Ironworks open a blast furnace by drilling out the clay that plugs its taphole. Crews that do this by hand stand in heat, dust and splashing iron. They need a taphole drill that hangs on a building column beside the runner, swings in for the tap and then swings clear.

The machine is worked by compressed air and has two feeds. The first bores the clay and the second breaks through with a twisted steel. Both tools must enter the same hole without being aimed again. A maker of casthouse equipment will build ten a year for ironworks and supplies the length of column with each. Works fitters repair it on site with ordinary tools.

It is a middle-priced product: cost matters, but less than a missed tap.

| Need | Target or limit |
|---|---|
| Swing, parked to taphole | at least 150°, within 20 s |
| Drilling line, clear of the column | at least 1.5 m |
| Feed travel | at least 2 m |
| Thrust at the tool | 5 kN |
| Tool drive, each | 150 Nm at 180 rpm |
| Return over the full travel | 10 s at most |
| Slope | level to 15° down, set by one person with at most 200 N |
| Second tool, off the first hole | 5 mm at most |
| Steel and tool on each drill | up to 18 kg |
| Air supply | 6 bar, 8 m³/min, G1 thread |
| Column | H section, 450 wide, 350 deep, 2.95 m high |
| Height of all that swings | 2.8 m at most |
| Mass with column | 3.2 t at most |
| If the air fails | can be towed clear with 1 kN at its outer end |

**Design reasoning**

**Reaching the taphole past the column**

1. *A hinged boom carries both drills.* A trolley on an overhead rail would need steelwork above the runner. A boom needs only the column. I make it 2,144 mm from hinge to kingpin. At the taphole the drilling line then passes 2.24 m from the hinge and 1.75 m clear of the column's nearest corner.

2. *The boom is a closed box.* The thrust acts 0.56 m below its centreline with the feeds level, so it twists the boom, and an open I-beam resists that poorly. The box is 421 mm wide and 520 deep, and 672 deep at the root. Its sides are 8 mm and its decks 9.5 mm S355. It also houses the slewing drive, away from splashes.

3. *The hinge is a fixed 76.2 mm pin.* I estimate 1.7 t outside it and a moment of 32 kNm. The boom's bearings stand 581 mm apart, so each takes 32 / 0.581 = 55 kN. Under this weight alone the pin bends to about 125 MPa at the lower bearing. Sealed spherical plain bearings align themselves, so the hubs need no line boring.

4. *A guide rod aims the feeds.* A second actuator on the head would need its own valve and hoses, and the operator would have to aim it. A rod of 1,977 mm between pins joins a fixed lever of 325 mm to a head lever of 402 mm. While the boom swings 170°, the rod turns the feeds by about 238°. A turnbuckle trims the aim. The drilling line lies 580 mm beside the kingpin, so the rod carries 5 × 0.58 / 0.40 = 7.3 kN.

**Swinging with air, holding with steel**

5. *A cylinder and two chains slew the boom.* A cylinder on a plain lever would come within 5° of dead centre at both ends of 170°, with 9% of its best torque. Instead, two 20B chains wrap a fixed 40-tooth wheel, and a 248 mm cylinder in the boom pulls their far strands. On its rod side it gives 46,280 mm² × 0.6 MPa = 27.8 kN. With 26.3 kN left after friction and a radius of 202 mm, that is 5.3 kNm at every angle. I estimate 1.7 kNm to move the boom.

6. *A pin holds the boom while it drills.* The thrust makes 5 × 2.24 = 11.2 kNm about the hinge. The guide rod returns 1.8 kNm of it to the column. The other 9.4 kNm exceeds the cylinder's torque, and air would give way anyway. A 50.8 mm pin therefore rises into the fixed wheel, 118 mm from the hinge. At the feed's peak of 7.8 kN it carries 124 kN, or 61 MPa in shear. The hinge takes a reaction of about the same size, which together with the weight bends the hinge pin to roughly 240 MPa. The cylinder presses the pin's guide on a stop, which lines the pin up with its seat. Air raises the pin; a spring and its weight drop it, so a machine without air can be towed once its tool is out of the hole.

**Setting the slope**

7. *A screw sets the slope.* An air cylinder would sink and bounce under the drill's blows. The handwheel turns an M36 × 4 screw, whose 2.2° helix locks itself. A slider and link turn the yoke through 0 to 20°. The thrust acts 419 mm below the pivot and the link 257 mm beside it, so the thrust puts 5 × 419 / 257 = 8.2 kN on the link, and the feeds' weight can add to it. At 8.2 kN the rim needs about 120 N.

**Two tools, one hole**

8. *The pair of feeds shifts sideways.* Swinging the boom to change tools would also change their heading. The feeds lie parallel, 250 mm apart, on a carrier that moves 250 mm between screw stops. The lock stays in meanwhile. The bars lie along the slope's axis and stay level, so the shift never lifts the load.

9. *The rear bar guides; the front bar floats in a slot.* Two tight bars would jam after welding. At peak thrust the rear one takes about 11 kN. As a point load at the middle of its 771 mm span, that bends the 57.15 mm bar to under 120 MPa. The 124 mm shift cylinder gives 6.8 kN on its weaker side, far more than the greased bushes need.

**Feeding 2.2 m from a 3 m beam**

10. *A motor and chain drive each feed.* A cylinder with this stroke would be longer than 2.2 m before its rod came out, and would lunge as the tool broke through. A 16B chain fits between two 127 mm channels. The 11-tooth sprocket has a radius of 45.1 mm, so 5 kN at the chain needs 225 Nm. But the tool sits 113 mm above the chain and tilts the carriage, and gib friction takes about 0.5 kN: a motor of 230 Nm would leave only 4.6 kN at the tool. The air worm gear motor therefore gives (5 + 1.1) × 45.1 = 275 Nm at 53 rpm, which allows for twice that friction. Its worm holds the carriage on the slope. The idler takes both strands, 12.2 kN, on an M20 bolt: 50 MPa.

11. *The drills are bought,* each rated 150 Nm at 180 rpm. The boring drill turns left, which tightens the bit's left-hand rope thread. The breaking drill turns right, so its twist carries the cuttings out.

**Air, hoses and wrong moves**

12. *One drill gets air at a time.* A diverter follows the shift line. Two drill hoses loop over a post and a mast to follow 2.2 m of feed.

13. *Limit valves prevent the harmful moves.* With the carrier in, the boring drill's inlet would strike the yoke partway along its feed. Four air limit valves feed the levers of a remote desk, so that neither this nor feeding with the boom unlocked can happen. The desk itself is still to be designed.

**Making ten a year**

- Frames: mostly S355 plate, cut by laser, plasma or flame, some of it bent, then welded. This needs no special dies. Console, bracket and wheel seats are 24 mm thick and milled after welding.
- Hinge pin, kingpin, carrier bars and cylinder rods: hardened ground shaft, which needs little more than sawing, keyways and end work.
- Turned bushes, slope nut and gibs: phosphor bronze.
- Guide jaws, rod latches and chain skids: wear steel at 450 HB, as steels and chains rub on them.
- Handwheel: sand-cast iron, with only hub and keyway machined.
- Bought: drills, motors, chains, valves, bearings and seals.

**Assembly and service**

1. Bolt the console to the column. Hang brackets and wheel finger-tight.
2. Slide the slewing cylinder into the boom through its side window. Bolt its rear end, then shim the front.
3. Lift in the boom and drop the hinge pin, which draws the brackets into line. Tighten them, then ream for dowels.
4. Fit the lock from below, wind on the chains and close the cover. The lock can be changed with the boom hanging.
5. Join carrier, yoke and head, and hang them on the kingpin. Add the slope drive and guide rod.
6. Bolt on the bench-built feeds, lay the hoses, set the carrier's stops to one mark, then set the limit valves.

**Check against the brief**

| Target | Verdict |
|---|---|
| Swing | angle met, 170°; 12 s at full speed plus braking, to be tested |
| Clear of column | met, 1.75 m |
| Feed travel | met, 2.2 m |
| Thrust | not yet shown: the chain pulls 275 / 45.1 = 6.1 kN, which leaves 5.0 kN at the tool even if gib friction takes 1.1 kN, twice the estimate; the torque lost to pressure drop before the motor has yet to be worked out |
| Tool drive | met by the drills' rating |
| Return | met, 2,200 / 247 = 8.9 s |
| Slope | range met, 0 to 20°; hand force to be tested |
| Second tool | stops adjust it; to be tested |
| 18 kg | met; such a carriage pulls about 0.2 kN down a 20° slope, against the chain's 6.1 kN |
| Air | pressure and thread met; consumption, which the stronger feed motors raise, to be tested |
| Column | met, 450 × 350 mm and 2.95 m high |
| Height | met, 2.5 m |
| Mass | met by estimate, 2.74 t |
| Towing | estimated 0.8 kN with the tool out of the hole; to be tested with the added brake released. Without air the feed's worm holds a tool in the hole, so a hand crank or reserve air must be added to draw it back |
| Heat, dust, splashes | the spherical and needle bearings are sealed, but the two thrust ball bearings are not, and the hoses are bare rubber; seals, and shields or heat sleeves, must be added, and the heat at hoses and seals worked out |
| Site repair | mostly bolted, but the steering hub needs heat and a puller, and the shift piston a pin spanner; to be tried with a works' own tools |
| Cost | not costed; to be done for ten a year before release |

Besides what the table says must be added, two weak spots must go before release. There is no brake between the lock's seats, so a boom shut off at full speed may run on by an estimated 17°, and its sweep must be kept clear. It needs a brake that stops it at shut-off, even without air, and can be released by hand for towing, from beside the column and away from the iron; the stopping angle is to be tested. The handwheel stands 2.25 m above the floor, so a shorter operator needs a step. The whole slope setting, wing nut included, must be workable from the floor, still with at most 200 N. Both needs are still missed. To be worked out are the brake's torque, its place in the crowded slewing drive and its hand release, and a way to bring the slope's drive and clamp down past the yoke. The model has neither yet.

A third stays open: the yoke is heavily stressed, at an estimated 209 MPa at the feed motor's peak, and needs a load test at that peak. The fatigue of its welds must also be calculated, and its plates thickened where they fall short.

design.py (build123d, millimetres) builds the pieces and their assembly, and ends with product, the parts list, where each made piece names the folder of its shop programs. Its other words: bodies: what moves as one, the first standing still; joins: how the copies of a body hold; joints: a tree, each at 0 in the pose drawn; flexible: thin and springy; stops: copies that meet at the end of a range; loops: pins that close a linkage; couples: gears, screws, belts and cables; followers: pushed along until they touch; cables: drawn only; order: each copy with the way it comes from, and how far; show: about six seconds of the product at work; stands: false if it is held, hung or bolted down; mounted: what a wall, door or bench holds; digs: goes into the ground; in_place: wound, tied or threaded where it sits; yearly: how many are made in a year; spec: the ratings, loads, sizes and flows of such a product; drives: what moves each axis; tools: tool points with their payload; tolerances: datums, sizes and fits that matter, by piece. Part 1 of 6:

FILE: design.py
"""Twin-feed taphole drill on a column, worked by compressed air."""
import math
from functools import cache

from build123d import *


# Stock plate, and fasteners
T3, T5, T6, T8, T10, T13, T16, T19, T25, T32, T38, T51, T76 = 3.04, 4.76, 6.35, 7.94, 9.53, 12.7, 15.88, 19.05, 25.4, 31.75, 38.1, 50.8, 76.2
PITCH = {6: 1, 8: 1.25, 10: 1.5, 12: 1.75, 16: 2, 20: 2.5, 24: 3}
CORE = {6: 5, 8: 6.8, 10: 8.5, 12: 10.2, 16: 14, 20: 17.5, 24: 21}
CLEAR = {6: 6.6, 8: 9, 10: 11, 12: 13.5, 16: 17.5, 20: 22, 24: 25}
FLATS = {8: 13, 10: 16, 12: 18, 16: 24, 20: 30, 24: 36}
BOLT_HEAD = {8: 5.3, 10: 6.4, 12: 7.5, 16: 10, 20: 12.5, 24: 15}
NUT_HEIGHT = {16: 14.8, 24: 21.5}
WASHER_T = 4
G38, G38_CORE, G38_PITCH, G12, G12_PITCH, G34, G34_PITCH, G1, G1_PITCH = 16.66, 15.5, 1.337, 20.96, 1.814, 26.44, 1.814, 33.25, 2.309  # ISO 228 pipe threads
KEY_W, KEY_H, KEY_L, KEY_SINK, KEY_TOP = 22, 14, 80, 9, 43.5  # DIN 6885
WELD_GAP, ROLLER_PLAY, LEAD_IN = 0.1, 0.35, 0.5
PRESS, BUSH_PRESS, BUSH_PLAY = 0.05, 0.09, 0.18  # steel in steel, bronze in steel; pressing takes about 0.08 off a bush's play
SHIM_T, BOSS_D, BOSS_L = 5, 40, 27
SEAT_T = 24  # plates that are milled flat after welding
PLUNGER_L, PLUNGER_BALL, PLUNGER_STROKE, DETENT_D = 19, 6, 2, 4.8  # ball plunger M10, and the holes that it drops into
DETENT_SINK = (PLUNGER_BALL - math.sqrt(PLUNGER_BALL ** 2 - DETENT_D ** 2)) / 2
LIMIT_NOSE_L, LIMIT_BODY_L, LIMIT_PIN_D, LIMIT_PIN_L, LIMIT_TAILS = 55, 36, 6, 27, (-4, 4)  # limit valve M12
LIMIT_GAP, LIMIT_PRESS, LIMIT_TRAVEL, LIMIT_END, LIMIT_NUT_H = 4, 3, 6, LIMIT_NOSE_L + LIMIT_BODY_L + 8, 6

SLEW, SLOPE = 30, 14
SLEW_RANGE, SLOPE_RANGE, SHIFT, FEED = (-100, 70), (0, 20), 250, 2200

# Column and console
COLUMN_FACE, COLUMN_W = -510, 450
COLUMN_DEPTH, COLUMN_H = 350, 2950
CONSOLE_FACE, CONSOLE_Z, CONSOLE_H, CONSOLE_WEB_Y = -380, 1500, 1240, 90
CONSOLE_GAP = CONSOLE_FACE - SEAT_T - COLUMN_FACE - T19
CONSOLE_RIB_W, CONSOLE_RIB_Z = COLUMN_W / 2 - CONSOLE_WEB_Y - T16 / 2, (988, 1886)
COLUMN_BOLTS = [(y, CONSOLE_Z + 285 * k) for y in (-190, 190) for k in range(-2, 3)]
SERVICE_SCREWS, COUPLING_SCREWS = [(-690, 2110), (-690, 2250)], [(-690, 1150), (-690, 1250)]

# Hinge; the brackets' heights count outward from their middle
HINGE_Z, PIN_D, PIN_BORE = 1537, 76.2, 76.25
BRACKET_W, BRACKET_IN, BRACKET_OUT, BRACKET_X = 400, 245, 513, CONSOLE_FACE + SEAT_T
BRACKET_HUB_D, BRACKET_HUB_IN, BRACKET_HUB_L = 200, 398, 126
BRACKET_LAND, BRACKET_RELIEF, WASHER_SEAT_D, WASHER_SINK = 60, 78, 184.5, 3
BRACKET_STUDS, BRACKET_DOWEL = [(y, z) for y in (-140, 140) for z in (295, 435)], (150, 345)
LEVER_HUB_D, LEVER_HUB_L, CAP_D, CAP_T = 145, 89, 130, 14
LEVER_Z = HINGE_Z + BRACKET_HUB_IN + BRACKET_HUB_L
PIN_Z = HINGE_Z - BRACKET_HUB_IN - BRACKET_HUB_L
PIN_L = LEVER_Z + LEVER_HUB_L - 0.5 - PIN_Z
KEY_IN_HUB, SHRINK, PULLER_HOLES = 42, 0.07, [(0, -55), (0, 55)]
PIN_KEY = LEVER_Z - PIN_Z + KEY_IN_HUB

# Boom; heights count from the plane midway between the chains
MID, BOOM_L, BOOM_W, BOOM_HALF_H, BORDER = 1610, 2144, 421, 260, 85
ROOT_X, ROOT_BOTTOM, ROOT_BEND, KINK_X, TONGUE_L, TONGUE_W = 306, -412, 312, 1046, 95, 69.85
TIP_X, TIP_NECK_X, TIP_BEND_X, TIP_BEND_R, TIP_GAP = 1777, 1902, 1990, 60, 95
HUB_D, HUB_L, HUB_IN, HUB_STEP_D, HUB_STEP_L, NIPPLE_Z = 224, 120, 162, 190, 40, 62
SPHERICAL_D, SPHERICAL_W, SPHERICAL_INNER_W, SPHERICAL_BALL, THRUST_T = 120.65, 57.15, 66.675, 109.5, 16  # bearing GEZ 76 ES-2RS
HUB_SEAT_D, HUB_SEAT_END, CLIP_Z = SPHERICAL_D - 0.02, NIPPLE_Z + SPHERICAL_W / 2, NIPPLE_Z - SPHERICAL_W / 2
CLIP_T, CLIP_WALL, CLIP_GROOVE_D, CLIP_GROOVE_W = 1.83, 7.9, 124.3, 2  # spiral retaining ring for a bore of 4 3/4 inches
LOWER_HUB_IN = HINGE_Z - BRACKET_HUB_IN + THRUST_T + HUB_L + HUB_STEP_L - MID
DECK_IN, SIDE_IN = BOOM_HALF_H - T10, BOOM_W / 2 - T8
RISE = (-BOOM_HALF_H - ROOT_BOTTOM) / (KINK_X - ROOT_BEND)
WINDOW_X, WINDOW_L, WINDOW_H, COVER_LAP = 1055, 1360, 288, 28
COVER_SCREWS = [(WINDOW_X + 230 * k, z * (WINDOW_H + COVER_LAP) / 2) for k in range(-3, 4) for z in (-1, 1)]


def cheek_line(run):
    """Angle and length of a fork's cheek, which leaves the box `run` from a hub and blends into it."""
    far, inner = math.hypot(run, BOOM_W / 2), HUB_D / 2 - T10
    return (math.degrees(math.atan2(BOOM_W / 2, run) - math.asin(inner / far)),
            math.sqrt(far ** 2 - inner ** 2) - math.sqrt((HUB_D / 2) ** 2 - inner ** 2) - WELD_GAP)


def polar(r, angle, x=0, y=0):
    return x + r * math.cos(math.radians(angle)), y + r * math.sin(math.radians(angle))


ROOT_ANGLE, ROOT_CHEEK_L = cheek_line(ROOT_X)
TIP_ANGLE, TIP_CHEEK_L = cheek_line(BOOM_L - TIP_BEND_X)
SIDE_END = TIP_BEND_X - TIP_BEND_R * math.tan(math.radians(TIP_ANGLE / 2))

# Slew drive; chains ISO 606: pitch, roller, inner width, width over inner links, over outer links, plate height, pin
CHAIN_20B, CHAIN_16B = (31.75, 19.05, 19.56, 29, 36, 26.4, 10.19), (25.4, 15.88, 17.02, 25.45, 31.7, 21.08, 8.28)
WHEEL_TEETH, ROW_Z, DRUM_D, WHEEL_BORE = 40, 60, 317.5, 77
WHEEL_BASE_W, WHEEL_BASE_H, WHEEL_RIB_Y, WHEEL_BOLTS = 380, 214, 100, [(y, z) for y in (-145, 145) for z in (-72, 72)]
RETURN_TEETH, SLEW_LINKS, RETURN_AXLE_D, RETURN_HUB_L, RETURN_TOOTH_W = 13, 94, 50, 40, 18.5
WHEEL_R, RETURN_R = (CHAIN_20B[0] / 2 / math.sin(math.pi / n) for n in (WHEEL_TEETH, RETURN_TEETH))
LEAN = 7  # of the strands against the boom; the loop below closes the chain exactly
for _ in range(6):
    RUN = CHAIN_20B[0] / 2 * (SLEW_LINKS - (WHEEL_TEETH + RETURN_TEETH) / 2 - (WHEEL_TEETH - RETURN_TEETH) * LEAN / 180)
    LEAN = math.degrees(math.atan2(WHEEL_R - RETURN_R, RUN))
RAM_RATE = WHEEL_R * math.pi / 180
CROSSHEAD_END, CROSSHEAD_IN, CROSSHEAD_OUT = 365, -65, 30  # along and across the far strand
DOG_HALF, CROSSHEAD_FACE = T76 / 2, T13  # the crosshead lies on the hinge's side of its dogs' middle, clear of the return sprockets
CROSSHEAD_AT = CROSSHEAD_END - SLEW_RANGE[0] * RAM_RATE
SLEW_PHASE = (CROSSHEAD_AT / CHAIN_20B[0] - 0.5) % 1
WHEEL_TURN = SLEW - LEAN + 90 - 360 / WHEEL_TEETH * SLEW_PHASE
RAM_AT, RAM_BORE, RAM_TUBE_D, RAM_CAP_W, RAM_ROD_D = 1172, 248, 273.05, 279, 50.8
SPIGOT_D, SPIGOT_L, PISTON_LAND, PISTON_SEAT_L, PISTON_BOLT_Z, OVERTRAVEL = 74, 28, 30, 12, 48, 6
POCKET_D, POCKET_L, CUSHION_D, CUSHION_L, BLEED_D, BLEED_R = 80, 26.5, 88, 8, 2.5, 90
GROOVE_DEPTH, TUBE_SEAL, TUBE_SEAL_W, TUBE_SEAL_DEPTH, GLAND_D, GLAND_OUT = 4, (258, 3.5), 5.6, 2.7, 62, 24
RAM_PORT_Z, RAM_PORT_D, REAR_PORT_X, ROD_SEAL_Z, ROD_WIPER_Z, TIE_ROD_L = T51 - 18, 10, -28, -5, -19, 760
RAM_PISTON_L = PISTON_LAND + 2 * SPIGOT_L
RAM_ROOM = (SLEW_RANGE[1] - SLEW_RANGE[0]) * RAM_RATE + OVERTRAVEL + RAM_PISTON_L - 2 * POCKET_L
RAM_L, RAM_ROD_L = RAM_ROOM + 2 * T51, RAM_AT + T51 - POCKET_L + OVERTRAVEL + PISTON_SEAT_L - CROSSHEAD_END - CROSSHEAD_FACE - SHIM_T
RAM_ROD_AT = CROSSHEAD_AT + CROSSHEAD_FACE + SHIM_T
TIE_RODS = [(x, y) for x in (-115, 115) for y in (-115, 115)]
RAM_BOLTS = [(x, y) for x in (-70, 70) for y in (-70, 70)]
LUG_NOSE, TAKE_UP, JACK_L, AXLE_SEAT, KEEPER_BOLT_Z = 55, (-2, 34), 80, 4, (-26, 26)  # the take-up is more than half a pair of links
SADDLE_BOLT_Y, SADDLE_HOLE, SADDLE_WASHER_T, LUG_Z = (-70, 70), 25, 6, ROW_Z - RETURN_TOOTH_W / 2 + RETURN_HUB_L + 0.5

# Slew lock: a pin in the boom rises into the fixed wheel, before the taphole and when parked
LOCK_R, LOCK_STROKE, LOCK_PIN_D, LOCK_BORE, LOCK_ROD_OUT, LOCK_STUD_L, LOCK_FLANGE_T = 118, 25, 50.8, 50.9, 8, 22, 12
LOCK_GUIDE_L, LOCK_FOOT_L, LOCK_NECK_D, LOCK_FOOT_D, LOCK_PORT_Z, LOCK_BODY_W = 108, 40, 100, 125, (-22, -74), 65.5
LOCK_PIN_L, LOCK_LIMIT_Z, LOCK_NIPPLE_ANGLE = LOCK_GUIDE_L - LOCK_ROD_OUT - 1, 27, 225
STOP_FLAT, STOP_HALF, STOP_L, STOP_SCREWS = 44, 25, 80, [(0, -25), (-8, -60)]
LOCK_Z, LOCK_SCREWS = -ROW_Z - T16 / 2 - 3 - LOCK_GUIDE_L, [(x, y) for x in (-22.5, 22.5) for y in (-45, 45)]
SEAT_D, PARK_D, PARK_SLOT, SEAT_TURNS = 51.6, 54, 10, [SLEW + end - WHEEL_TURN for end in SLEW_RANGE]
LOCK_SEATS = [polar(LOCK_R, SEAT_TURNS[0]), polar(PARK_SLOT / 2, SEAT_TURNS[1] - 90, *polar(LOCK_R, SEAT_TURNS[1]))]
WHEEL_VENTS = [polar(135, SEAT_TURNS[0] + a) for a in (30, 85, 135, 200, 245, 290)]

# Valves, pipes and hose supports on the boom
VALVE_X, VALVE_Y, VALVE_D, VALVE_H, VALVE_FOOT_H = [275 + 221 * k for k in range(8)], -100, 76, 135, 46
PILOT_Y, EXHAUST_X, PILOT_LANE = -36, 30, (-185, 150)
PAD_L, PAD_W, PAD_T, PAD_HOLE, PAD_SEAL, PAD_SEAL_DEPTH = 110, 96, 15, 40, (46, 3), 2.3
PAD_SEAL_D = PAD_SEAL[0] + 2 * PAD_SEAL[1]
VALVE_SCREWS, VALVE_PORT_Z, VALVE_BOSS = [(-42, -35), (42, 35)], 115, 54
OUTLET_Y, OUTLET_D, OUTLET_DEPTH = VALVE_D / 2 + 2, 30, 17  # a line valve's rear port
COUPLER_THREAD_L, COUPLER_STOP, COUPLER_L, COUPLER_NUT_L, COUPLER_BORE = 14, 17, 33, 20, 14  # the stud coupling in it
HEADER_X, HEADER_L, HEADER_W, HEADER_H, HEADER_ROOM, INLET_X = 120, 1750, 50.8, 38.1, 1.5, 160
PIPE_D, PIPE_R, MAIN_D, PIPE_WALL = 21.3, 38, 26.9, 2.8
CONDUIT_D, CONDUIT_WALL, CONDUIT_R, BUNDLE_D = 26.9, 2.3, 80, 18
PIPE_LANES = [(y, high, drop) for y in (178, 140) for high, drop in ((60, 1840), (95, 1885), (130, 1932))]
PIPE_VALVES, PIPE_KINK_Y, UNION_X, UNION_L = (4, 3, 2, 5, 6, 7), 20, 1010, 50
RACK_X, MAIN_Y, MAIN_Z, RISER_X, MAIN_REST_X, CLIP_SCREW_Y, PIPE_CLIP_T = 1675, -185, 52, 1460, 1285, 27, 3
STREET_FEMALE, STREET_MALE, SCREWED_IN = 33, 43, 12  # street elbow EN 10242 A4, 3/4
DIVERTER_Z, DIVERTER_TAILS, DIVERTER_TOP, DIVERTER_PILOT = MAIN_Z + STREET_MALE + 27, (-24, 24), 62, (38, 50, 17)
BRANCH_Y, BRANCH_D, BRANCH_L = -8, 6, 24
SLEW_HOSE_HOLE, GROMMET_D, SIGNAL_HOLE, SIGNAL_GROMMET_D, PIPE_END_Z = (VALVE_X[1], 28), 90, (1790, 160), 25, -275
FERRULE_L, ELBOW_H = 35, 16
UNDER_Y, UNDER_Z, UNDER_BEND_X, STAND_X, EXHAUST_Y = -120, -445, 548, 475, -165
POST_X, POST_Y, POST_L, MAST_D, MAST_WALL, FOOT_D, FOOT_H = 1932, -150, 510, 48.3, 3.7, 104, 32
POST_COLLAR_D, POST_COLLAR_H = 74, 52
SADDLE_L, SADDLE_W, SADDLE_H, SADDLE_R, HOSE_D = 176, 130, 68, 50, 30
POST_SADDLE_X, POST_SADDLE_Z, STRAP_L, STRAP_H, STRAP_TAB, CLAMP_THROAT = 1800, 745, 66, 40, 20, 89

LEVER_L, LEVER_ANGLE, LEVER_MID, STEER_L, STEER_ANGLE, STEER_MID = 325, -16, 2118, 402, 126.5, 2078
CLEVIS_L, CLEVIS_H, CLEVIS_GAP, CLEVIS_PIN_D, CLEVIS_PIN_L, EYE_R = 190, 86, 33.2, 30, 105, 38
ROD_D, SOCKET_D, SOCKET_L, SOCKET_AT, BUCKLE_M, BUCKLE_L, BUCKLE_AF, BUCKLE_HEX_L, BUCKLE_NUT_L = 50.8, 63.5, 85, 165, 48, 450, 60.325, 104, 24
KING = Vector(*polar(BOOM_L, SLEW), MID)
CLEVIS_SAG = (CLEVIS_GAP - T32) / 2 - 0.1
ROD_START = Vector(*polar(LEVER_L, LEVER_ANGLE), LEVER_MID - CLEVIS_SAG)
ROD_END = Vector(*polar(STEER_L, STEER_ANGLE, KING.X, KING.Y), STEER_MID - CLEVIS_SAG)
ROD_HEADING = math.degrees(math.atan2(ROD_END.Y - ROD_START.Y, ROD_END.X - ROD_START.X))
ROD_RUN = math.hypot(ROD_END.X - ROD_START.X, ROD_END.Y - ROD_START.Y) - 2 * CLEVIS_L
ROD_FALL = math.degrees(math.atan2(ROD_START.Z - ROD_END.Z, ROD_RUN))
ROD_TUBE_L = ROD_RUN / math.cos(math.radians(ROD_FALL)) / 2 - SOCKET_AT - SOCKET_L

# Head, from the kingpin's axis at the boom's middle height
HEAD_HUB_D, HEAD_HUB_IN, HEAD_HUB_L, CROSS_PIN_Z, HEAD_PLATE_Z = 140, 52, 100, 126, 70
PLATE_X, DISC_R, RING_R, PIVOT_Y, PIVOT_Z, PIVOT_D = 118, 212, 182, -312, -142, 60
PIVOT_SEAT_D, YOKE_PLAY = 63, 0.1  # the play is set by grinding the shim on the pin's end
FACE_RING_T, FACE_RING_R, TRACK_R, TRACK_W, TRACK_DEPTH, GREASE_HOLES = 10.5, 206, 196, 32, 1, [polar(190, 90 * k) for k in range(4)]
KING_BOTTOM, BEARING_SINK, COLLAR_D, ARM_Z = -290, 3, 135, 358
BEARING_Z = HUB_IN + HUB_L - BEARING_SINK
COLLAR_Z, STEER_HUB_Z = BEARING_Z + 6, ARM_Z + T76 + T16
KING_L = STEER_HUB_Z + LEVER_HUB_L - 0.5 - KING_BOTTOM
KING_KEYS = (ARM_Z + KEY_L / 2 + 1 - KING_BOTTOM, STEER_HUB_Z + KEY_IN_HUB - KING_BOTTOM)
SPINDLE_X, SPINDLE_Y, SPINDLE_D, SPINDLE_Z, SPINDLE_BUSH_D = 186, 28, 50.8, 119, 62
SPINDLE_R, SPINDLE_ANGLE = math.hypot(SPINDLE_X, SPINDLE_Y), math.degrees(math.atan2(SPINDLE_Y, SPINDLE_X))
THRUST_51216, THRUST_51110 = (115, 28, 8.5, 48.75, 15, 18), (70, 14, 4.2, 30, 7, 22)  # outside, height, washer, race radius, ball, balls
WING_Z, WING_H, WING_D, WING_R, WING_TURN = STEER_HUB_Z + 8, 44, 90, 112, 90
WHEEL_Z, HANDWHEEL_D, RIM_D, SPOKES, WHEEL_HUB_D, WHEEL_SEAT_D, WHEEL_HUB = 635, 400, 36, 5, 72, 32, (-45, 13)
WHEEL_KEY_Z = WHEEL_Z + WHEEL_HUB[0] + 22
SCREW_D, SCREW_LEAD, SCREW_Z, SCREW_THREAD_L, SCREW_PIN_Z, STOP_RING_H = 36, 4, -105, 190, 140, 17
RAIL_DEEP, RAIL_LIP, RAIL_T, RAIL_APART, RAIL_Z, RAIL_L = 88.9, 25.4, T13, 65, -354, 459
RAIL_X = PLATE_X + T25
SLIDER_X, SLIDER_Z, SLIDER_W, SLIDER_H, SLIDER_BOLTS = RAIL_X + RAIL_DEEP + 0.3, 12, 199, 130, [(y, z) for y in (-78, 78) for z in (-38, 38)]
KEEPER_T, KEEPER_W, NUT_D, NUT_FLANGE = T38, 50.8, 50, 10
FITTED_D, FITTED_L, FITTED_SHANK_L, FITTED_SEAT_L = 13, 45, 24.5, 14  # fitted bolts DIN 609 M12, which carry the link's force in shear
NUT_TOP = T76 + 7
LINK_Y, LINK_L, LINK_R, LINK_PIN_D, LINK_PIN_L, LINK_PIN_AF, STUD_L = -55, SLIDER_Z - PIVOT_Z, 27, 30, 20, 34.925, 26
LUG = polar(LINK_Y - PIVOT_Y, -SLOPE)
MAST_X, MAST_Y, MAST_R, MAST_KNEE = 105, -362, 260, 390
MAST_ARM_X, MAST_END, MAST_ARM_Y, MAST_TOP = 310, 764, -900, 804

# Yoke and cradle, from the pivot's axis
WEB_X, RIM_W, RIM_R, RIM_LEAN, RIM_SWEEP, RIM_RUN = RAIL_X + FACE_RING_T + YOKE_PLAY - TRACK_DEPTH, 50.8, 193, 33, 1250, 80
FACE_X, BOX_X, BOX_W, BOX_PATH = WEB_X + T19, 250, 156, (150, 60, -283, -410)
LINK_X = (FACE_X + SLIDER_X - KEEPER_T) / 2
KEEP_SCREWS, KEEP_L, KEEP_PLAY = [(-125, -112), (125, -112)], 40, 0.2
KEEP_SINK, BUSH_FACE, YOKE_HUB_BORE = PLATE_X - KEEP_PLAY + KEEP_L - WEB_X, BOX_X + 1, 70
RIB_Z, RIB_DEEP, LONG_RIB_Y, GUSSET_Y = (-15, -247, -479), 46, -205, -250
CRADLE_TOP, CRADLE_BOTTOM, CRADLE_Y, CRADLE_X, BAR_APART, BAR_D = -660, -775, -101, 943, 468, 57.15
RIM_START = -polar(RIM_R, RIM_LEAN)[0] - polar(RIM_RUN, RIM_LEAN)[1] - RIM_SWEEP + polar(RIM_SWEEP, RIM_LEAN)[0]
RIM_FIRST = polar(RIM_R, RIM_LEAN)[1] - polar(RIM_RUN, RIM_LEAN)[0] - polar(RIM_SWEEP, RIM_LEAN)[1] - CRADLE_TOP
RIM_LEGS = [(RIM_FIRST, RIM_SWEEP, -RIM_LEAN), (RIM_RUN, RIM_R, -168), (150, 280, 69), (60, 170, -48), (91, 0, 0)]  # straight, radius, turn
CRADLE_HALF = CRADLE_Y - RIM_START
CRADLE_OUT, ARM_BOTTOM, BAR_FLOAT = CRADLE_HALF + T13 / 2, -730, 1
LOW_BOX_W, LOW_BOX_HOLE, STOP_AT = 250, 130, (70, -745)
FEED_X, NOSE_Y, BEAM_Z, BEAM_W, BEAM_H = (580, 580 + SHIFT), -1931, -509, 175, 127
CARRIER_X, CARRIER_L, SLEEVE_D, SLEEVE_BUSH_D, SLEEVE_BUSH_L = FEED_X[0] - BEAM_W / 2, SHIFT + BEAM_W, 88.9, 68, 60
WIPER_Z, WIPER_L, WIPER_D = 6, 5, 64.4
SHIFT_Z = BEAM_Z - BEAM_H
BAR_Z, BAR_Y, BEAM_BOLT_IN, BEAM_BOLT_X = SHIFT_Z - T32 - SLEEVE_D / 2, (CRADLE_Y - BAR_APART / 2, CRADLE_Y + BAR_APART / 2), 60, 68
SHIFT_TUBE_D, SHIFT_BORE, SHIFT_ROD_D, SHIFT_FLANGE, SHIFT_HEAD_L, SHIFT_M, SHIFT_CAP_L = 139.7, 124, 31.75, 30, 72, 128, 4
PISTON_L, PISTON_CLEAR, SHIFT_PLUG_L = 40, 2, 26
SHIFT_TUBE_L = SHIFT_HEAD_L - SHIFT_FLANGE + PISTON_L + SHIFT + 2 * PISTON_CLEAR + SHIFT_PLUG_L
SHIFT_SCREWS = [polar(48, 45 + 90 * k) for k in range(4)]
FLOAT_L, FLOAT_FLANGE_T, FLOAT_SCREWS = 34, 14, [polar(33, 45 + 90 * k) for k in range(4)]  # the rod's floating coupling
SHIFT_BUSH_D, SHIFT_BUSH_L, SHIFT_WIPER_Z, SHIFT_FLATS, SHIFT_FLAT_Z, SPANNER_HOLES = 35.72, 38, 3.5, 27, (3, 22), [(-42, 0), (42, 0)]
SHIFT_ROD_X = CARRIER_X - T13 - FLOAT_L
SHIFT_ROD_L = SHIFT_ROD_X - WEB_X + SHIFT_HEAD_L + PISTON_CLEAR
SET_BOLTS = [(y, BEAM_Z - 92) for y in (-190, 0, 190)]
SKID_W, SKID_FLAT, SKID_RAMP, SKID_ANGLE = 40, 540, 40, 20

# Feed, from the top of its nose
BEAM_L, FLANGE_W, SPACER_Y, SPACER_Z, SPACER_H, DEPTH_ROD = 3000, 31.75, [635 + 226 * k for k in range(10)], -75, 46, (-52, -72)
BEAM_IN, LIP_X = BEAM_W / 2 - T8, BEAM_W / 2 - FLANGE_W
NOSE_L, NOSE_SCREWS, POST_AT, GUIDE_FOOT_H, GUIDE_SLEEVE_L, GUIDE_SLEEVE_D = 172, [(x, y) for x in (-70, 70) for y in (100, 162)], (58, 38), 22, 62, 36
NOSE_CAP_SCREWS, POST_D, JAW_BORE, JAW_GAP, JAW_SWING = [(-74, 14), (74, 14)], 20, 30, 1, 90
JAW_LEG_R, INDEX_PIN_D, INDEX_HOLE, INDEX_TRAVEL, INDEX_THREAD_L, INDEX_HEX_L = 31, 6, 6.5, 5, 7.5, 8
JAW_STOPS = [(s * x, y) for x, y in ((POST_AT[0] - JAW_LEG_R, POST_AT[1] - T19 / 2 - 4), (POST_AT[0] + T19 / 2 + 4, POST_AT[1] + JAW_LEG_R)) for s in (1, -1)]  # shut, then open
ROD_Z, STEEL_D, STEEL_BORE, BIT_Y, TWIST_Y, TWIST_L = 90, 25.4, 6.35, -425, -25, 450
ROPE_D, ROPE_PITCH, ROPE_L, BIT_SKIRT, COLLAR_L = 24.76, 12.7, 45, 20, 13  # rope thread ISO 10208 R25, left-handed
FEED_TEETH, FEED_LINKS, IDLER_Y, CHAIN_Z, FEED_TOOTH_W = 11, 228, 358, -68, 16.2
FEED_R, FEED_RUN = CHAIN_16B[0] / 2 / math.sin(math.pi / FEED_TEETH), (FEED_LINKS - FEED_TEETH) / 2 * CHAIN_16B[0]
ANCHOR_Y, FORK_Y, FORK_W, FORK_L, FORK_H, STRIP_Y, STRIP_L, STRIP_BOLT_Y, TENSION_L = 165, 285, 110, 108, 101.6, 204, 150, (280, 310), 66
FEED_TAKE_UP = STRIP_Y - NOSE_L  # more than the half length of a pair of links
FORK_BORE, IDLER_BEARING_W, FEED_KEEPER_X, TENSION_THREAD_L = 24.97, 17, (-26, 26), 35
CARRIAGE_Y, CARRIAGE_L, CARRIAGE_W, GIB_L, GIB_TOP = IDLER_Y + 95.5 * CHAIN_16B[0], 360, 170, 340, 6
FEED_STOP_L = 40
FEED_STOP_Y = (CARRIAGE_Y - FEED - GIB_L / 2, CARRIAGE_Y + GIB_L / 2 + FEED_STOP_L)
GIB_IN, GIB_W, GIB_H, GIB_ROOT, GIB_GROOVE = 35, T38, T25, LIP_X - 0.8, (-T8 - 1, 0.05)  # the play suits a rolled flange
GIB_SCREWS, GIB_NIPPLES = [(x, y) for x in (-45.5, 45.5) for y in (-70, 70)], [(-66, 0), (66, 0)]
DRILL_Y, DRILL_BOLTS, DRILL_FOOT = 2560, [(x, y) for x in (-68, 68) for y in (95, 345)], 10
LATCH_Y, LATCH_X, LATCH_GAP, LATCH_FLOAT, LATCH_LOW, LATCH_KNEE, LATCH_DETENT_R, LATCH_SWING = 50, 46, 0.25, 20, -22, 30, 21, 110
LATCH_FRONT, LATCH_IN, LATCH_NOTCH = LATCH_Y + COLLAR_L + LATCH_FLOAT, LATCH_X + LATCH_GAP, 27
MOTOR_BOLTS = [(x, CHAIN_Z + z) for x in (-42, 42) for z in (-36, 36)]
BACK_LIMIT_AT, OUT_LIMIT_AT = (-35, GIB_TOP + T16 / 2), (60, BAR_Z)
MOTOR_Y, MOTOR_SHAFT_D, MOTOR_SIDE = IDLER_Y + FEED_RUN, 30, 30
X, Y, Z = Vector(1, 0, 0), Vector(0, 1, 0), Vector(0, 0, 1)


def on(origin, x, z):
    return Plane(origin, x_dir=x, z_dir=z).location


def along(origin, z):
    return Plane(origin, z_dir=z).location


def across(x, y=0, z=0):
    """A plate drawn in y and z, with its thickness from x outward."""
    return on((x, y, z), Y, X)


def side(y, x=0, z=0):
    """A plate drawn in x and z, with its thickness from y toward the front."""
    return on((x, y, z), X, -Y)


def outline(*corners):
    """A sketch through corners (x, y), or (x, y, radius)."""
    face = Face(Wire.make_polygon([c[:2] for c in corners]))
    face = face if face.normal_at().Z > 0 else Face(Wire.make_polygon([c[:2] for c in corners[::-1]]))
    for radius in {c[2] for c in corners if len(c) > 2}:
        spots = [Vector(c[:2]) for c in corners if c[2:] == (radius,)]
        face = face.fillet_2d(radius, [v for v in face.vertices() if any((Vector(v) - s).length < 1e-5 for s in spots)])
    return face


def oblong(x0, x1, y0, y1, *radius):
    return outline((x0, y0, *radius), (x1, y0, *radius), (x1, y1, *radius), (x0, y1, *radius))


def disc(d):
    return Face(Wire.make_circle(d / 2))


def hexagon(flats):
    return outline(*[polar(flats / math.sqrt(3), 60 * k) for k in range(6)])


def section(*corners):
    """Half the section of a round piece, through corners (radius, z), or (radius, z, chamfer)."""
    spots, out = [Vector(c[0], 0, c[1]) for c in corners], []
    for k, c in enumerate(corners):
        near = (spots[k - 1], spots[(k + 1) % len(spots)])
        out += [spots[k] + (n - spots[k]).normalized() * c[2] for n in near] if len(c) > 2 else [spots[k]]
    return Face(Wire.make_polygon(out))


def ring(bore, d, length, edge=1):
    return section((bore / 2, 0, edge), (d / 2, 0, edge), (d / 2, length, edge), (bore / 2, length, edge))


def shaft(d, length):
    return section((0, 0), (d / 2 - LEAD_IN, 0), (d / 2, 2 * LEAD_IN), (d / 2, length - 2 * LEAD_IN), (d / 2 - LEAD_IN, length), (0, length))


def course(legs, start, heading, aside=0):
    """The edges of a line of straights and bends, `aside` to the left of it, and its end."""
    at, way, edges = Vector(*start) + Vector(*polar(aside, heading + 90)), heading, []
    for straight, radius, turn in legs:
        edges.append(Edge.make_line(at, at := at + Vector(*polar(straight, way))))
        if turn:
            hand = math.copysign(1, turn)
            reach = radius - hand * aside
            centre = at + Vector(*polar(reach, way + 90 * hand))
            edges.append(Edge.make_three_point_arc(at, centre + Vector(*polar(reach, way + turn / 2 - 90 * hand)), at := centre + Vector(*polar(reach, way + turn - 90 * hand))))
            way += turn
    return edges, at


def band(legs, start, heading, t):
    """The edge-on sketch of a bent strip, t thick about its line."""
    (left, a), (right, b) = (course(legs, start, heading, s * t / 2) for s in (1, -1))
    return Face(Wire([*left, Edge.make_line(a, b), *right, Edge.make_line(right[0] @ 0, left[0] @ 0)]))


def folds(corners, t, inner):
    """Legs, start and heading of the middle of a sheet whose underside runs through corners."""
    ways = [math.degrees(math.atan2(b[1] - a[1], b[0] - a[0])) for a, b in zip(corners, corners[1:])]
    turns = [(b - a + 180) % 360 - 180 for a, b in zip(ways, ways[1:])] + [0]
    backs = [0] + [(inner + t * (turn > 0)) * math.tan(math.radians(abs(turn) / 2)) for turn in turns]
    legs = [(math.dist(corners[k], corners[k + 1]) - backs[k] - backs[k + 1], inner + t / 2, turn) for k, turn in enumerate(turns)]
    return legs, polar(t / 2, ways[0] + 90, *corners[0]), ways[0]


def folded(corners, t, inner):
    """The section of a folded sheet, in x and z."""
    return Plane.XZ * band(*folds(corners, t, inner), t)


def pipe_path(corners, radius):
    """A pipe's centre line through corners."""
    spots, edges, at = [Vector(c) for c in corners], [], Vector(corners[0])
    for before, corner, after in zip(spots, spots[1:], spots[2:]):
        u, v = (corner - before).normalized(), (after - corner).normalized()
        back = radius * math.tan(math.radians(u.get_angle(v) / 2))
        edges += [Edge.make_line(at, corner - u * back), Edge.make_tangent_arc(corner - u * back, u, at := corner + v * back)]
    return Wire([*edges, Edge.make_line(at, spots[-1])])


def pipe_end(corners, d, wall):
    return Plane(corners[0], z_dir=Vector(corners[1]) - Vector(corners[0])) * Face(Wire.make_circle(d / 2), [Wire.make_circle(d / 2 - wall)])


def teeth(chain, count):
    """A sprocket's outline, with a roller's seat on the x axis."""
    pitch, roller = chain[:2]
    r, seat, flank = pitch / 2 / math.sin(math.pi / count), roller / 2 + ROLLER_PLAY, math.radians(20 + 90 / count)
    root, tip = r - seat / math.sin(flank), r + 0.33 * roller
    half = math.degrees(flank - math.asin(root * math.sin(flank) / tip))
    return outline(*[c for k in range(count) for c in (polar(tip, 360 * k / count - half), (*polar(root, 360 * k / count), seat), polar(tip, 360 * k / count + half))])


def bore(d, depth):
    """A hole sunk along -z."""
    Cylinder(d / 2, depth, align=(Align.CENTER, Align.CENTER, Align.MAX), mode=Mode.SUBTRACT)


def boss(d, height):
    Cylinder(d / 2, height, align=(Align.CENTER, Align.CENTER, Align.MIN))


def tapped(d, depth):
    """A blind thread, with its core hole three pitches deeper."""
    bore(d, depth)
    bore(CORE[d], depth + 3 * PITCH[d])


def grease_way(depth, d=7):
    """The thread of a nipple M10 x 1, and the way on from it."""
    bore(10, 9)
    bore(9, 14)
    bore(d, depth)


def holes(d, spots):
    with Locations(*spots):
        Hole(d / 2)


# The links' frames
WORLD = Location()
BRACKETS = [Pos(0, 0, HINGE_Z), Pos(0, 0, HINGE_Z) * Rot(180, 0, 0)]
BOOM = Pos(0, 0, MID) * Rot(0, 0, SLEW)
DRIVE = BOOM * Rot(0, 0, -LEAN) * Pos(0, WHEEL_R, 0)
RAM = DRIVE * across(RAM_AT)
WHEELS = [Pos(0, 0, MID + s * ROW_Z - T16 / 2) * Rot(0, 0, WHEEL_TURN) for s in (1, -1)]
LOCK = BOOM * Pos(LOCK_R, 0, LOCK_Z)
ROOT_HUBS = [BOOM * on((0, 0, HUB_IN), -X, Z), BOOM * on((0, 0, LOWER_HUB_IN), -X, -Z)]
TIP_HUBS = [BOOM * on((BOOM_L, 0, HUB_IN), polar(1, -35), Z), BOOM * on((BOOM_L, 0, -HUB_IN), polar(1, 72), -Z)]
VALVES = [BOOM * Pos(x, VALVE_Y, BOOM_HALF_H) for x in VALVE_X]
OUTLET = on((0, OUTLET_Y, VALVE_PORT_Z), X, Y)
CLEVISES = [Pos(ROD_START) * Rot(0, 0, ROD_HEADING), Pos(ROD_END) * Rot(0, 0, ROD_HEADING + 180)]
BUCKLE = Pos((ROD_START + ROD_END) / 2) * Rot(0, 0, ROD_HEADING) * Rot(0, 90 + ROD_FALL, 0)
ROD_HALVES = [BUCKLE, BUCKLE * Rot(0, 180, 0)]
HEAD = Pos(KING)
SPINDLE = HEAD * Pos(SPINDLE_X, SPINDLE_Y, 0)
SADDLES = [BOOM * Pos(POST_SADDLE_X, POST_Y, POST_SADDLE_Z),
           HEAD * Pos(MAST_END + T5 - SADDLE_W / 2, MAST_ARM_Y + 25, MAST_TOP + MAST_D / 2 + T5 - SADDLE_H) * Rot(0, 0, 90)]
CLAMPS = [SADDLES[0] * Pos(-45, 79, 0) * Rot(0, 0, -45), SADDLES[1] * Pos(16, 98, 0) * Rot(0, 0, -88)]
YOKE = HEAD * Pos(0, PIVOT_Y, PIVOT_Z) * Rot(SLOPE, 0, 0)
SHIFTER = YOKE * on((WEB_X, CRADLE_Y, SHIFT_Z), Y, -X)
FEEDS = [YOKE * Pos(x, NOSE_Y, BEAM_Z) for x in FEED_X]
IDLERS = [f * across(0, IDLER_Y, CHAIN_Z) for f in FEEDS]
MOTORS = [f * across(0, MOTOR_Y, CHAIN_Z) for f in FEEDS]
CARRIAGES = [f * Pos(0, CARRIAGE_Y, 0) for f in FEEDS]
DRILLS = [f * Pos(0, DRILL_Y, ROD_Z) for f in FEEDS]
GUIDES = [f * Pos(0, POST_AT[1], T6) * Rot(0, 0, a) * Pos(POST_AT[0], 0, 0) for f in FEEDS for a in (0, 180)]
SERVICE = on((SERVICE_SCREWS[0][0], T16 / 2, SERVICE_SCREWS[0][1]), -X, Y)
COUPLING = on((COUPLING_SCREWS[0][0], T16 / 2, COUPLING_SCREWS[0][1]), -X, Y)
DECK = BOOM * Pos(0, 0, BOOM_HALF_H)
DIVERTER = DECK * Pos(RISER_X, MAIN_Y, DIVERTER_Z)
STREET_ELBOWS = [DECK * on((VALVE_X[0], MAIN_Y, MAIN_Z), X, Y), DECK * on((RISER_X, MAIN_Y, MAIN_Z), -X, Z)]
PIPE_CLIP = DECK * Pos(MAIN_REST_X + T32 / 2, MAIN_Y, MAIN_Z - MAIN_D / 2)
BRANCH = DECK * along((VALVE_X[5] + PIPE_D / 2, BRANCH_Y, VALVE_PORT_Z), X)
HEADER = BOOM * on((HEADER_X, VALVE_Y, DECK_IN - HEADER_H / 2), Y, X)
ROOT_CHEEKS = [BOOM * Pos(ROOT_X, s * BOOM_W / 2) * Rot(0, 0, 180 + s * ROOT_ANGLE) * side(T10 * (s < 0)) for s in (-1, 1)]
TIP_CHEEKS = [BOOM * Rot(a, 0, 0) * side(-BOOM_W / 2) for a in (0, 180)]
RAM_CAPS = [RAM, RAM * Pos(0, 0, RAM_L) * Rot(180, 0, 0)]
RETURN = DRIVE * Pos(RUN, -RETURN_R, 0)
RETURNS = [RETURN * Rot(0, 0, 90 - 360 / RETURN_TEETH * (SLEW_PHASE - RUN / CHAIN_20B[0])) * Rot(a, 0, 0) * Pos(0, 0, ROW_Z) for a in (0, 180)]
RETURN_AXLE = RETURN * Pos(0, 0, LUG_Z + T25) * Rot(180, 0, 0)
JACKS = [RETURN * along((-LUG_NOSE, 0, s * (LUG_Z + T25 / 2)), -X) for s in (1, -1)]
PISTON = DRIVE * across(RAM_ROD_AT + RAM_ROD_L - PISTON_SEAT_L)
HINGE_PIN, KINGPIN = Rot(0, 0, LEVER_ANGLE), HEAD * Rot(0, 0, STEER_ANGLE)
PIN_CAPS = [Pos(0, 0, LEVER_Z + LEVER_HUB_L), along((0, 0, PIN_Z), -Z), HEAD * Pos(0, 0, STEER_HUB_Z + LEVER_HUB_L)]
SLIDER = HEAD * across(SLIDER_X, SPINDLE_Y, SLIDER_Z)
END_WASHERS = [YOKE * across(BUSH_FACE + YOKE_PLAY), *[YOKE * across(CRADLE_X + T16 + 0.5, y, BAR_Z) for y in BAR_Y], RETURN_AXLE * Pos(0, 0, 2 * (LUG_Z + T25))]
STOPS = [YOKE * along((CARRIER_X + CARRIER_L + T13, *STOP_AT), X), YOKE * along((CARRIER_X - T13 - SHIFT, *STOP_AT), -X)]
SPROCKETS = [m * Rot(0, 0, 90 + 360 / FEED_TEETH * FEED_RUN / CHAIN_16B[0]) for m in MOTORS]
CHUCKS = [drill * along((0, 0, 0), Y) for drill in DRILLS]
SHAFT_ENDS = [SPINDLE * Pos(0, 0, WHEEL_Z + WHEEL_HUB[1]), *[m * along((0, 0, -FEED_TOOTH_W / 2), -Z) for m in MOTORS]]
CAP_PORTS = [on((-RAM_CAP_W / 2, 0, RAM_PORT_Z), Y, -X), on((REAR_PORT_X, -RAM_CAP_W / 2, RAM_PORT_Z), Z, -Y)]
RAM_PORTS = [cap * port for cap, port in zip(RAM_CAPS, CAP_PORTS)]
TURNTABLE = HEAD * across(PLATE_X, PIVOT_Y, PIVOT_Z)
FLOAT = YOKE * on((CARRIER_X - T13, CRADLE_Y, SHIFT_Z), Y, -X)
LATCHES = [drill * side(LATCH_Y) for drill in DRILLS]
PLUNGERS, BALL_BACK = [latch * along((LATCH_IN, 0, LATCH_DETENT_R), -X) for latch in LATCHES], PLUNGER_STROKE - DETENT_SINK - LATCH_GAP
GUIDE_SLEEVES = [guide * Pos(0, 0, GUIDE_FOOT_H) * Rot(0, 0, s * 90) for guide, s in zip(GUIDES, (1, -1) * 2)]
JAW_LATCHES = [sleeve * across(GUIDE_SLEEVE_D / 2, 0, GUIDE_SLEEVE_L / 2) for sleeve in GUIDE_SLEEVES]
LIMITS = [LOCK * across(LOCK_PIN_D / 2 + LIMIT_GAP, 0, LOCK_LIMIT_Z), YOKE * on((CRADLE_X - LIMIT_GAP, CRADLE_Y + OUT_LIMIT_AT[0], OUT_LIMIT_AT[1]), Y, -X),
          *[f * on((BACK_LIMIT_AT[0], CARRIAGE_Y + CARRIAGE_L / 2 + LIMIT_GAP, BACK_LIMIT_AT[1]), X, Y) for f in FEEDS]]
LIMIT_NUT_Z = [(LOCK_FOOT_D - LOCK_PIN_D) / 2, CRADLE_X - CARRIER_X - CARRIER_L, *[BEAM_L - LIMIT_NUT_H - CARRIAGE_Y - CARRIAGE_L / 2] * 2]  # from what presses the valve
LOCK_NIPPLE = along((*polar(LOCK_FOOT_D / 2, LOCK_NIPPLE_ANGLE), LOCK_LIMIT_Z), polar(1, LOCK_NIPPLE_ANGLE))
NIPPLES = [*[hub * along((HUB_D / 2, 0, NIPPLE_Z), X) for hub in ROOT_HUBS + TIP_HUBS], *[YOKE * along((CARRIER_X + CARRIER_L / 2, y, BAR_Z - SLEEVE_D / 2), -Z) for y in BAR_Y],
           *[TURNTABLE * along(at, -Z) for at in (*[(*hole, 0) for hole in GREASE_HOLES], (0, 0, -14))], *[clevis * Pos(0, 0, CLEVIS_H / 2 + 8) for clevis in CLEVISES],
           *[guide * along((22, 0, GUIDE_FOOT_H / 2), X) for guide in GUIDES], *[carriage * Pos(*at, GIB_TOP + T16) for carriage in CARRIAGES for at in GIB_NIPPLES],
           LOCK * LOCK_NIPPLE]
SLEEVE_ENDS = [YOKE * along((x, y, BAR_Z), inward) for x, inward in ((CARRIER_X, X), (CARRIER_X + CARRIER_L, -X)) for y in BAR_Y]
SHIFT_PORTS = [SHIFTER * on((SHIFT_TUBE_D / 2, 0, SHIFT_FLANGE / 2), Y, X), SHIFTER * Pos(0, 0, SHIFT_FLANGE + SHIFT_TUBE_L + SHIFT_CAP_L)]


# ---- Column, console and hinge ----

@cache
def make_column_flange(drilled=True):
    with BuildPart() as p:
        extrude(oblong(-COLUMN_W / 2, COLUMN_W / 2, 0, COLUMN_H), T25)
        if drilled:
            holes(CLEAR[24], COLUMN_BOLTS)
    return p.part


def make_column_back():
    return make_column_flange(False)


@cache
def make_column_web():
    with BuildPart() as p:
        extrude(oblong(COLUMN_FACE - COLUMN_DEPTH + T25, COLUMN_FACE - T25, 0, COLUMN_H), T16)
        holes(10, SERVICE_SCREWS + COUPLING_SCREWS)
    return p.part


@cache
def make_console_back():
    with BuildPart() as p:
        extrude(oblong(-COLUMN_W / 2, COLUMN_W / 2, -CONSOLE_H / 2, CONSOLE_H / 2), T19)
        holes(CLEAR[24], [(y, z - CONSOLE_Z) for y, z in COLUMN_BOLTS])
    return p.part

@cache
def make_console_face():
    with BuildPart() as p:
        extrude(oblong(-COLUMN_W / 2, COLUMN_W / 2, -CONSOLE_H / 2, CONSOLE_H / 2), SEAT_T)
        holes(24, [(y, HINGE_Z - CONSOLE_Z + s * z) for y, z in BRACKET_STUDS for s in (1, -1)])
        holes(24, [(y, MID - CONSOLE_Z + z) for y, z in WHEEL_BOLTS])
        holes(12, [(s * BRACKET_DOWEL[0], HINGE_Z - CONSOLE_Z + s * BRACKET_DOWEL[1]) for s in (1, -1)])
    return p.part


@cache
def make_console_web():
    with BuildPart() as p:
        extrude(oblong(0, CONSOLE_GAP, -CONSOLE_H / 2, CONSOLE_H / 2), T16)
    return p.part


@cache
def make_console_rib():
    with BuildPart() as p:
        extrude(oblong(0, CONSOLE_GAP, -CONSOLE_RIB_W / 2, CONSOLE_RIB_W / 2), T19)
    return p.part


@cache
def make_bracket_base():
    half = BRACKET_W / 2
    with BuildPart() as p:
        extrude(outline((-half, BRACKET_IN, 18), (half, BRACKET_IN, 18), (half, BRACKET_OUT), (-half, BRACKET_OUT)), SEAT_T)
        holes(CLEAR[24], BRACKET_STUDS)
        holes(12, [BRACKET_DOWEL])
    return p.part


@cache
def make_bracket_shelf():
    half, r = BRACKET_W / 2, BRACKET_HUB_D / 2
    with BuildPart() as p:
        extrude(outline((BRACKET_X, -half), (-r / 2, -r), (-r / 2, r), (BRACKET_X, half)), T25)
        Hole(r + WELD_GAP)
    return p.part


@cache
def make_bracket_rib():
    hub, top = -BRACKET_HUB_D / 2, BRACKET_OUT - T25
    with BuildPart() as p:
        extrude(outline((BRACKET_X, BRACKET_IN + 5), (BRACKET_X + 20, BRACKET_IN + 5), (hub, BRACKET_HUB_IN + 4), (hub, top), (BRACKET_X, top)), T19)
    return p.part


@cache
def make_bracket_hub():  # a short land holds the pin, which bears 0.8 mrad of tilt; the recess centres the thrust washer
    r, relief, seat, land = PIN_BORE / 2, BRACKET_RELIEF / 2, WASHER_SEAT_D / 2, WASHER_SINK + BRACKET_LAND
    with BuildPart() as p:
        revolve(section((r, WASHER_SINK, 1), (seat, WASHER_SINK), (seat, 0), (BRACKET_HUB_D / 2, 0, 3), (BRACKET_HUB_D / 2, BRACKET_HUB_L, 3), (relief, BRACKET_HUB_L, 1), (relief, land + 3), (r, land)), Axis.Z)
    return p.part


def keyed_hub(inner):
    with BuildPart() as p:
        revolve(section((inner / 2, 0, 1), (LEVER_HUB_D / 2, 0, 3), (LEVER_HUB_D / 2, LEVER_HUB_L, 3), (inner / 2, LEVER_HUB_L, 1)), Axis.Z)
        extrude(oblong(0, KEY_TOP, -KEY_W / 2, KEY_W / 2), LEVER_HUB_L, mode=Mode.SUBTRACT)
    return p.part


@cache
def make_lever_hub():  # welded on the upper bracket, clear of the pin; its key only keeps the pin from turning
    return keyed_hub(BRACKET_RELIEF)


@cache
def make_steering_hub():  # shrunk on at 150 C, so that the drills' thrust doesn't beat on its key
    with BuildPart() as p:
        add(keyed_hub(PIN_D - SHRINK))
        with Locations(*[(*at, LEVER_HUB_L) for at in PULLER_HOLES]):  # for a puller
            tapped(16, 26)
    return p.part


def keyed_pin(length, keys, cross_holes=(), ends=(0, 1)):
    with BuildPart() as p:
        revolve(shaft(PIN_D, length), Axis.Z)
        with BuildSketch(Plane.YZ.offset(PIN_D / 2 - KEY_SINK)):
            with Locations(*[(0, z) for z in keys]):
                SlotOverall(KEY_L, KEY_W, rotation=90)
        extrude(amount=KEY_SINK, mode=Mode.SUBTRACT)
        with Locations(*[along((0, 0, e * length), Z if e else -Z) for e in ends]):
            tapped(24, 40)
        for z in cross_holes:
            holes(20, [along((0, 0, z), X)])
    return p.part


@cache
def make_hinge_pin():
    return keyed_pin(PIN_L, [PIN_KEY])


@cache
def make_kingpin():
    return keyed_pin(KING_L, KING_KEYS, [s * CROSS_PIN_Z - KING_BOTTOM for s in (1, -1)], ends=(1,))


@cache
def make_pin_cap():
    with BuildPart() as p:
        revolve(ring(CLEAR[24], CAP_D, CAP_T), Axis.Z)
    return p.part


@cache
def make_thrust_washer():
    with BuildPart() as p:
        revolve(ring(BRACKET_RELIEF, WASHER_SEAT_D - 0.5, THRUST_T + WASHER_SINK - 0.05), Axis.Z)
    return p.part


def lever_arm(length):
    with BuildPart() as p:
        extrude(outline((48, -62), (length + EYE_R, -EYE_R, EYE_R - 2), (length + EYE_R, EYE_R, EYE_R - 2), (48, 62)), T32)
        Hole(LEVER_HUB_D / 2 + WELD_GAP)
        holes(CLEVIS_PIN_D, [(length, 0)])
    return p.part


@cache
def make_fixed_lever():
    return lever_arm(LEVER_L)


@cache
def make_steering_lever():
    return lever_arm(STEER_L)


@cache
def make_wheel_base():
    with BuildPart() as p:
        extrude(oblong(-WHEEL_BASE_W / 2, WHEEL_BASE_W / 2, -WHEEL_BASE_H / 2, WHEEL_BASE_H / 2, 6), SEAT_T)
        holes(CLEAR[24], WHEEL_BOLTS)
    return p.part


@cache
def make_wheel_web():
    with BuildPart() as p:
        extrude(outline((BRACKET_X, -WHEEL_BASE_W / 2), (-60, -160), (-60, 160), (BRACKET_X, WHEEL_BASE_W / 2)), T38)
        Hole(DRUM_D / 2 + WELD_GAP)
    return p.part


@cache
def make_wheel_rib():
    high, long = (WHEEL_BASE_H - T38) / 2, 140
    with BuildPart() as p:
        extrude(outline((0, 0), (long, 0), (long, 12), (15, high), (0, high)), T13)
    return p.part


@cache
def make_wheel_drum():
    with BuildPart() as p:
        boss(DRUM_D, 2 * ROW_Z - T16)
        Hole(DRUM_D / 2 - T13)
    return p.part


def park_seat():
    return Pos(LOCK_SEATS[1]) * SlotCenterToCenter(PARK_SLOT, PARK_D, rotation=SEAT_TURNS[1] + 90, mode=Mode.PRIVATE).face()


@cache
def make_chain_wheel():
    slot = park_seat()
    with BuildPart() as p:
        extrude(teeth(CHAIN_20B, WHEEL_TEETH), T16)  # for chain ISO 606 20B-1
        Hole(WHEEL_BORE / 2)
        holes(SEAT_D, LOCK_SEATS[:1])
        extrude(slot, T16, mode=Mode.SUBTRACT)  # worn chains park the boom up to 5 degrees short
        holes(CLEAR[6], WHEEL_VENTS)  # they vent the drum
    return p.part


def slew_stop_plan(stock=0):
    return outline((-STOP_HALF, stock), (STOP_HALF, stock), (STOP_HALF, -45, 10), (0, -STOP_L, 10), (-STOP_HALF, -STOP_L, 10))


@cache
def make_slew_stop():  # the ram presses the lock guide's flat on it, and the pin then stands under its seat
    with BuildPart() as p:
        extrude(slew_stop_plan(), T16)
        holes(CLEAR[6], STOP_SCREWS)
    return p.part


@cache
def make_seat_cap():  # it keeps the dirt out of a lock seat
    with BuildPart() as p:
        revolve(section((0, 0), (38, 0, 0.5), (38, T19, 2), (0, T19)), Axis.Z)
    return p.part


# ---- Boom ----

def deck_plan():
    root, tip = polar(ROOT_CHEEK_L - 17, 180 + ROOT_ANGLE, ROOT_X, BOOM_W / 2), polar(TIP_CHEEK_L - 17, -TIP_ANGLE, TIP_BEND_X, BOOM_W / 2)
    far = [root, (ROOT_X, BOOM_W / 2), (TIP_BEND_X, BOOM_W / 2, TIP_BEND_R), tip]
    return outline(*far, *[(c[0], -c[1], *c[2:]) for c in far[::-1]])


PIPE_DROPS = [(drop, y) for y, _, drop in PIPE_LANES]
BOTTOM_FOLD = [(0, ROOT_BOTTOM), (ROOT_BEND, ROOT_BOTTOM), (KINK_X, -BOOM_HALF_H), (BOOM_L, -BOOM_HALF_H)], T10, 25


def in_boom(along_strand, across_strand):
    spot = (BOOM.inverse() * DRIVE * Pos(along_strand, across_strand, 0)).position
    return spot.X, spot.Y


def across_drive(along_strand, boom_y):
    """How far from the far strand the boom's plane y lies, at a place along that strand."""
    return (boom_y + along_strand * math.sin(math.radians(LEAN))) / math.cos(math.radians(LEAN)) - WHEEL_R


SADDLE_BOLTS = [in_boom(RAM_AT + T51 / 2, y) for y in SADDLE_BOLT_Y]


@cache
def make_top_deck():
    with BuildPart() as p:
        extrude(deck_plan(), T10)
        holes(HUB_D + 2 * WELD_GAP, [(0, 0), (BOOM_L, 0)])
        holes(28, [(x, VALVE_Y) for x in VALVE_X])  # the header is welded tight round its outlets through these
        holes(18, [(x, VALVE_Y + PILOT_Y) for x in (*VALVE_X, VALVE_X[1] + EXHAUST_X)])  # for the pilot tubes and the slew's exhaust
        holes(CLEAR[8], [(x + u, VALVE_Y + v) for x in VALVE_X for u, v in VALVE_SCREWS])  # room for the tap
        holes(34, [(INLET_X, VALVE_Y)])
        holes(21.5, PIPE_DROPS)
        holes(GROMMET_D, [SLEW_HOSE_HOLE])
    return p.part


@cache
def make_valve_pad():  # welded tight to the deck inside its big hole, and faced after that
    with BuildPart() as p:
        extrude(oblong(-PAD_L / 2, PAD_L / 2, -PAD_W / 2, PAD_W / 2, 5), PAD_T)
        Hole(PAD_HOLE / 2)
        with Locations((0, 0, PAD_T)):  # for the O-ring
            bore(PAD_SEAL_D, PAD_SEAL_DEPTH)
        holes(12, [(0, PILOT_Y)])
        holes(14, [(EXHAUST_X, PILOT_Y)])
        holes(8, VALVE_SCREWS)
    return p.part
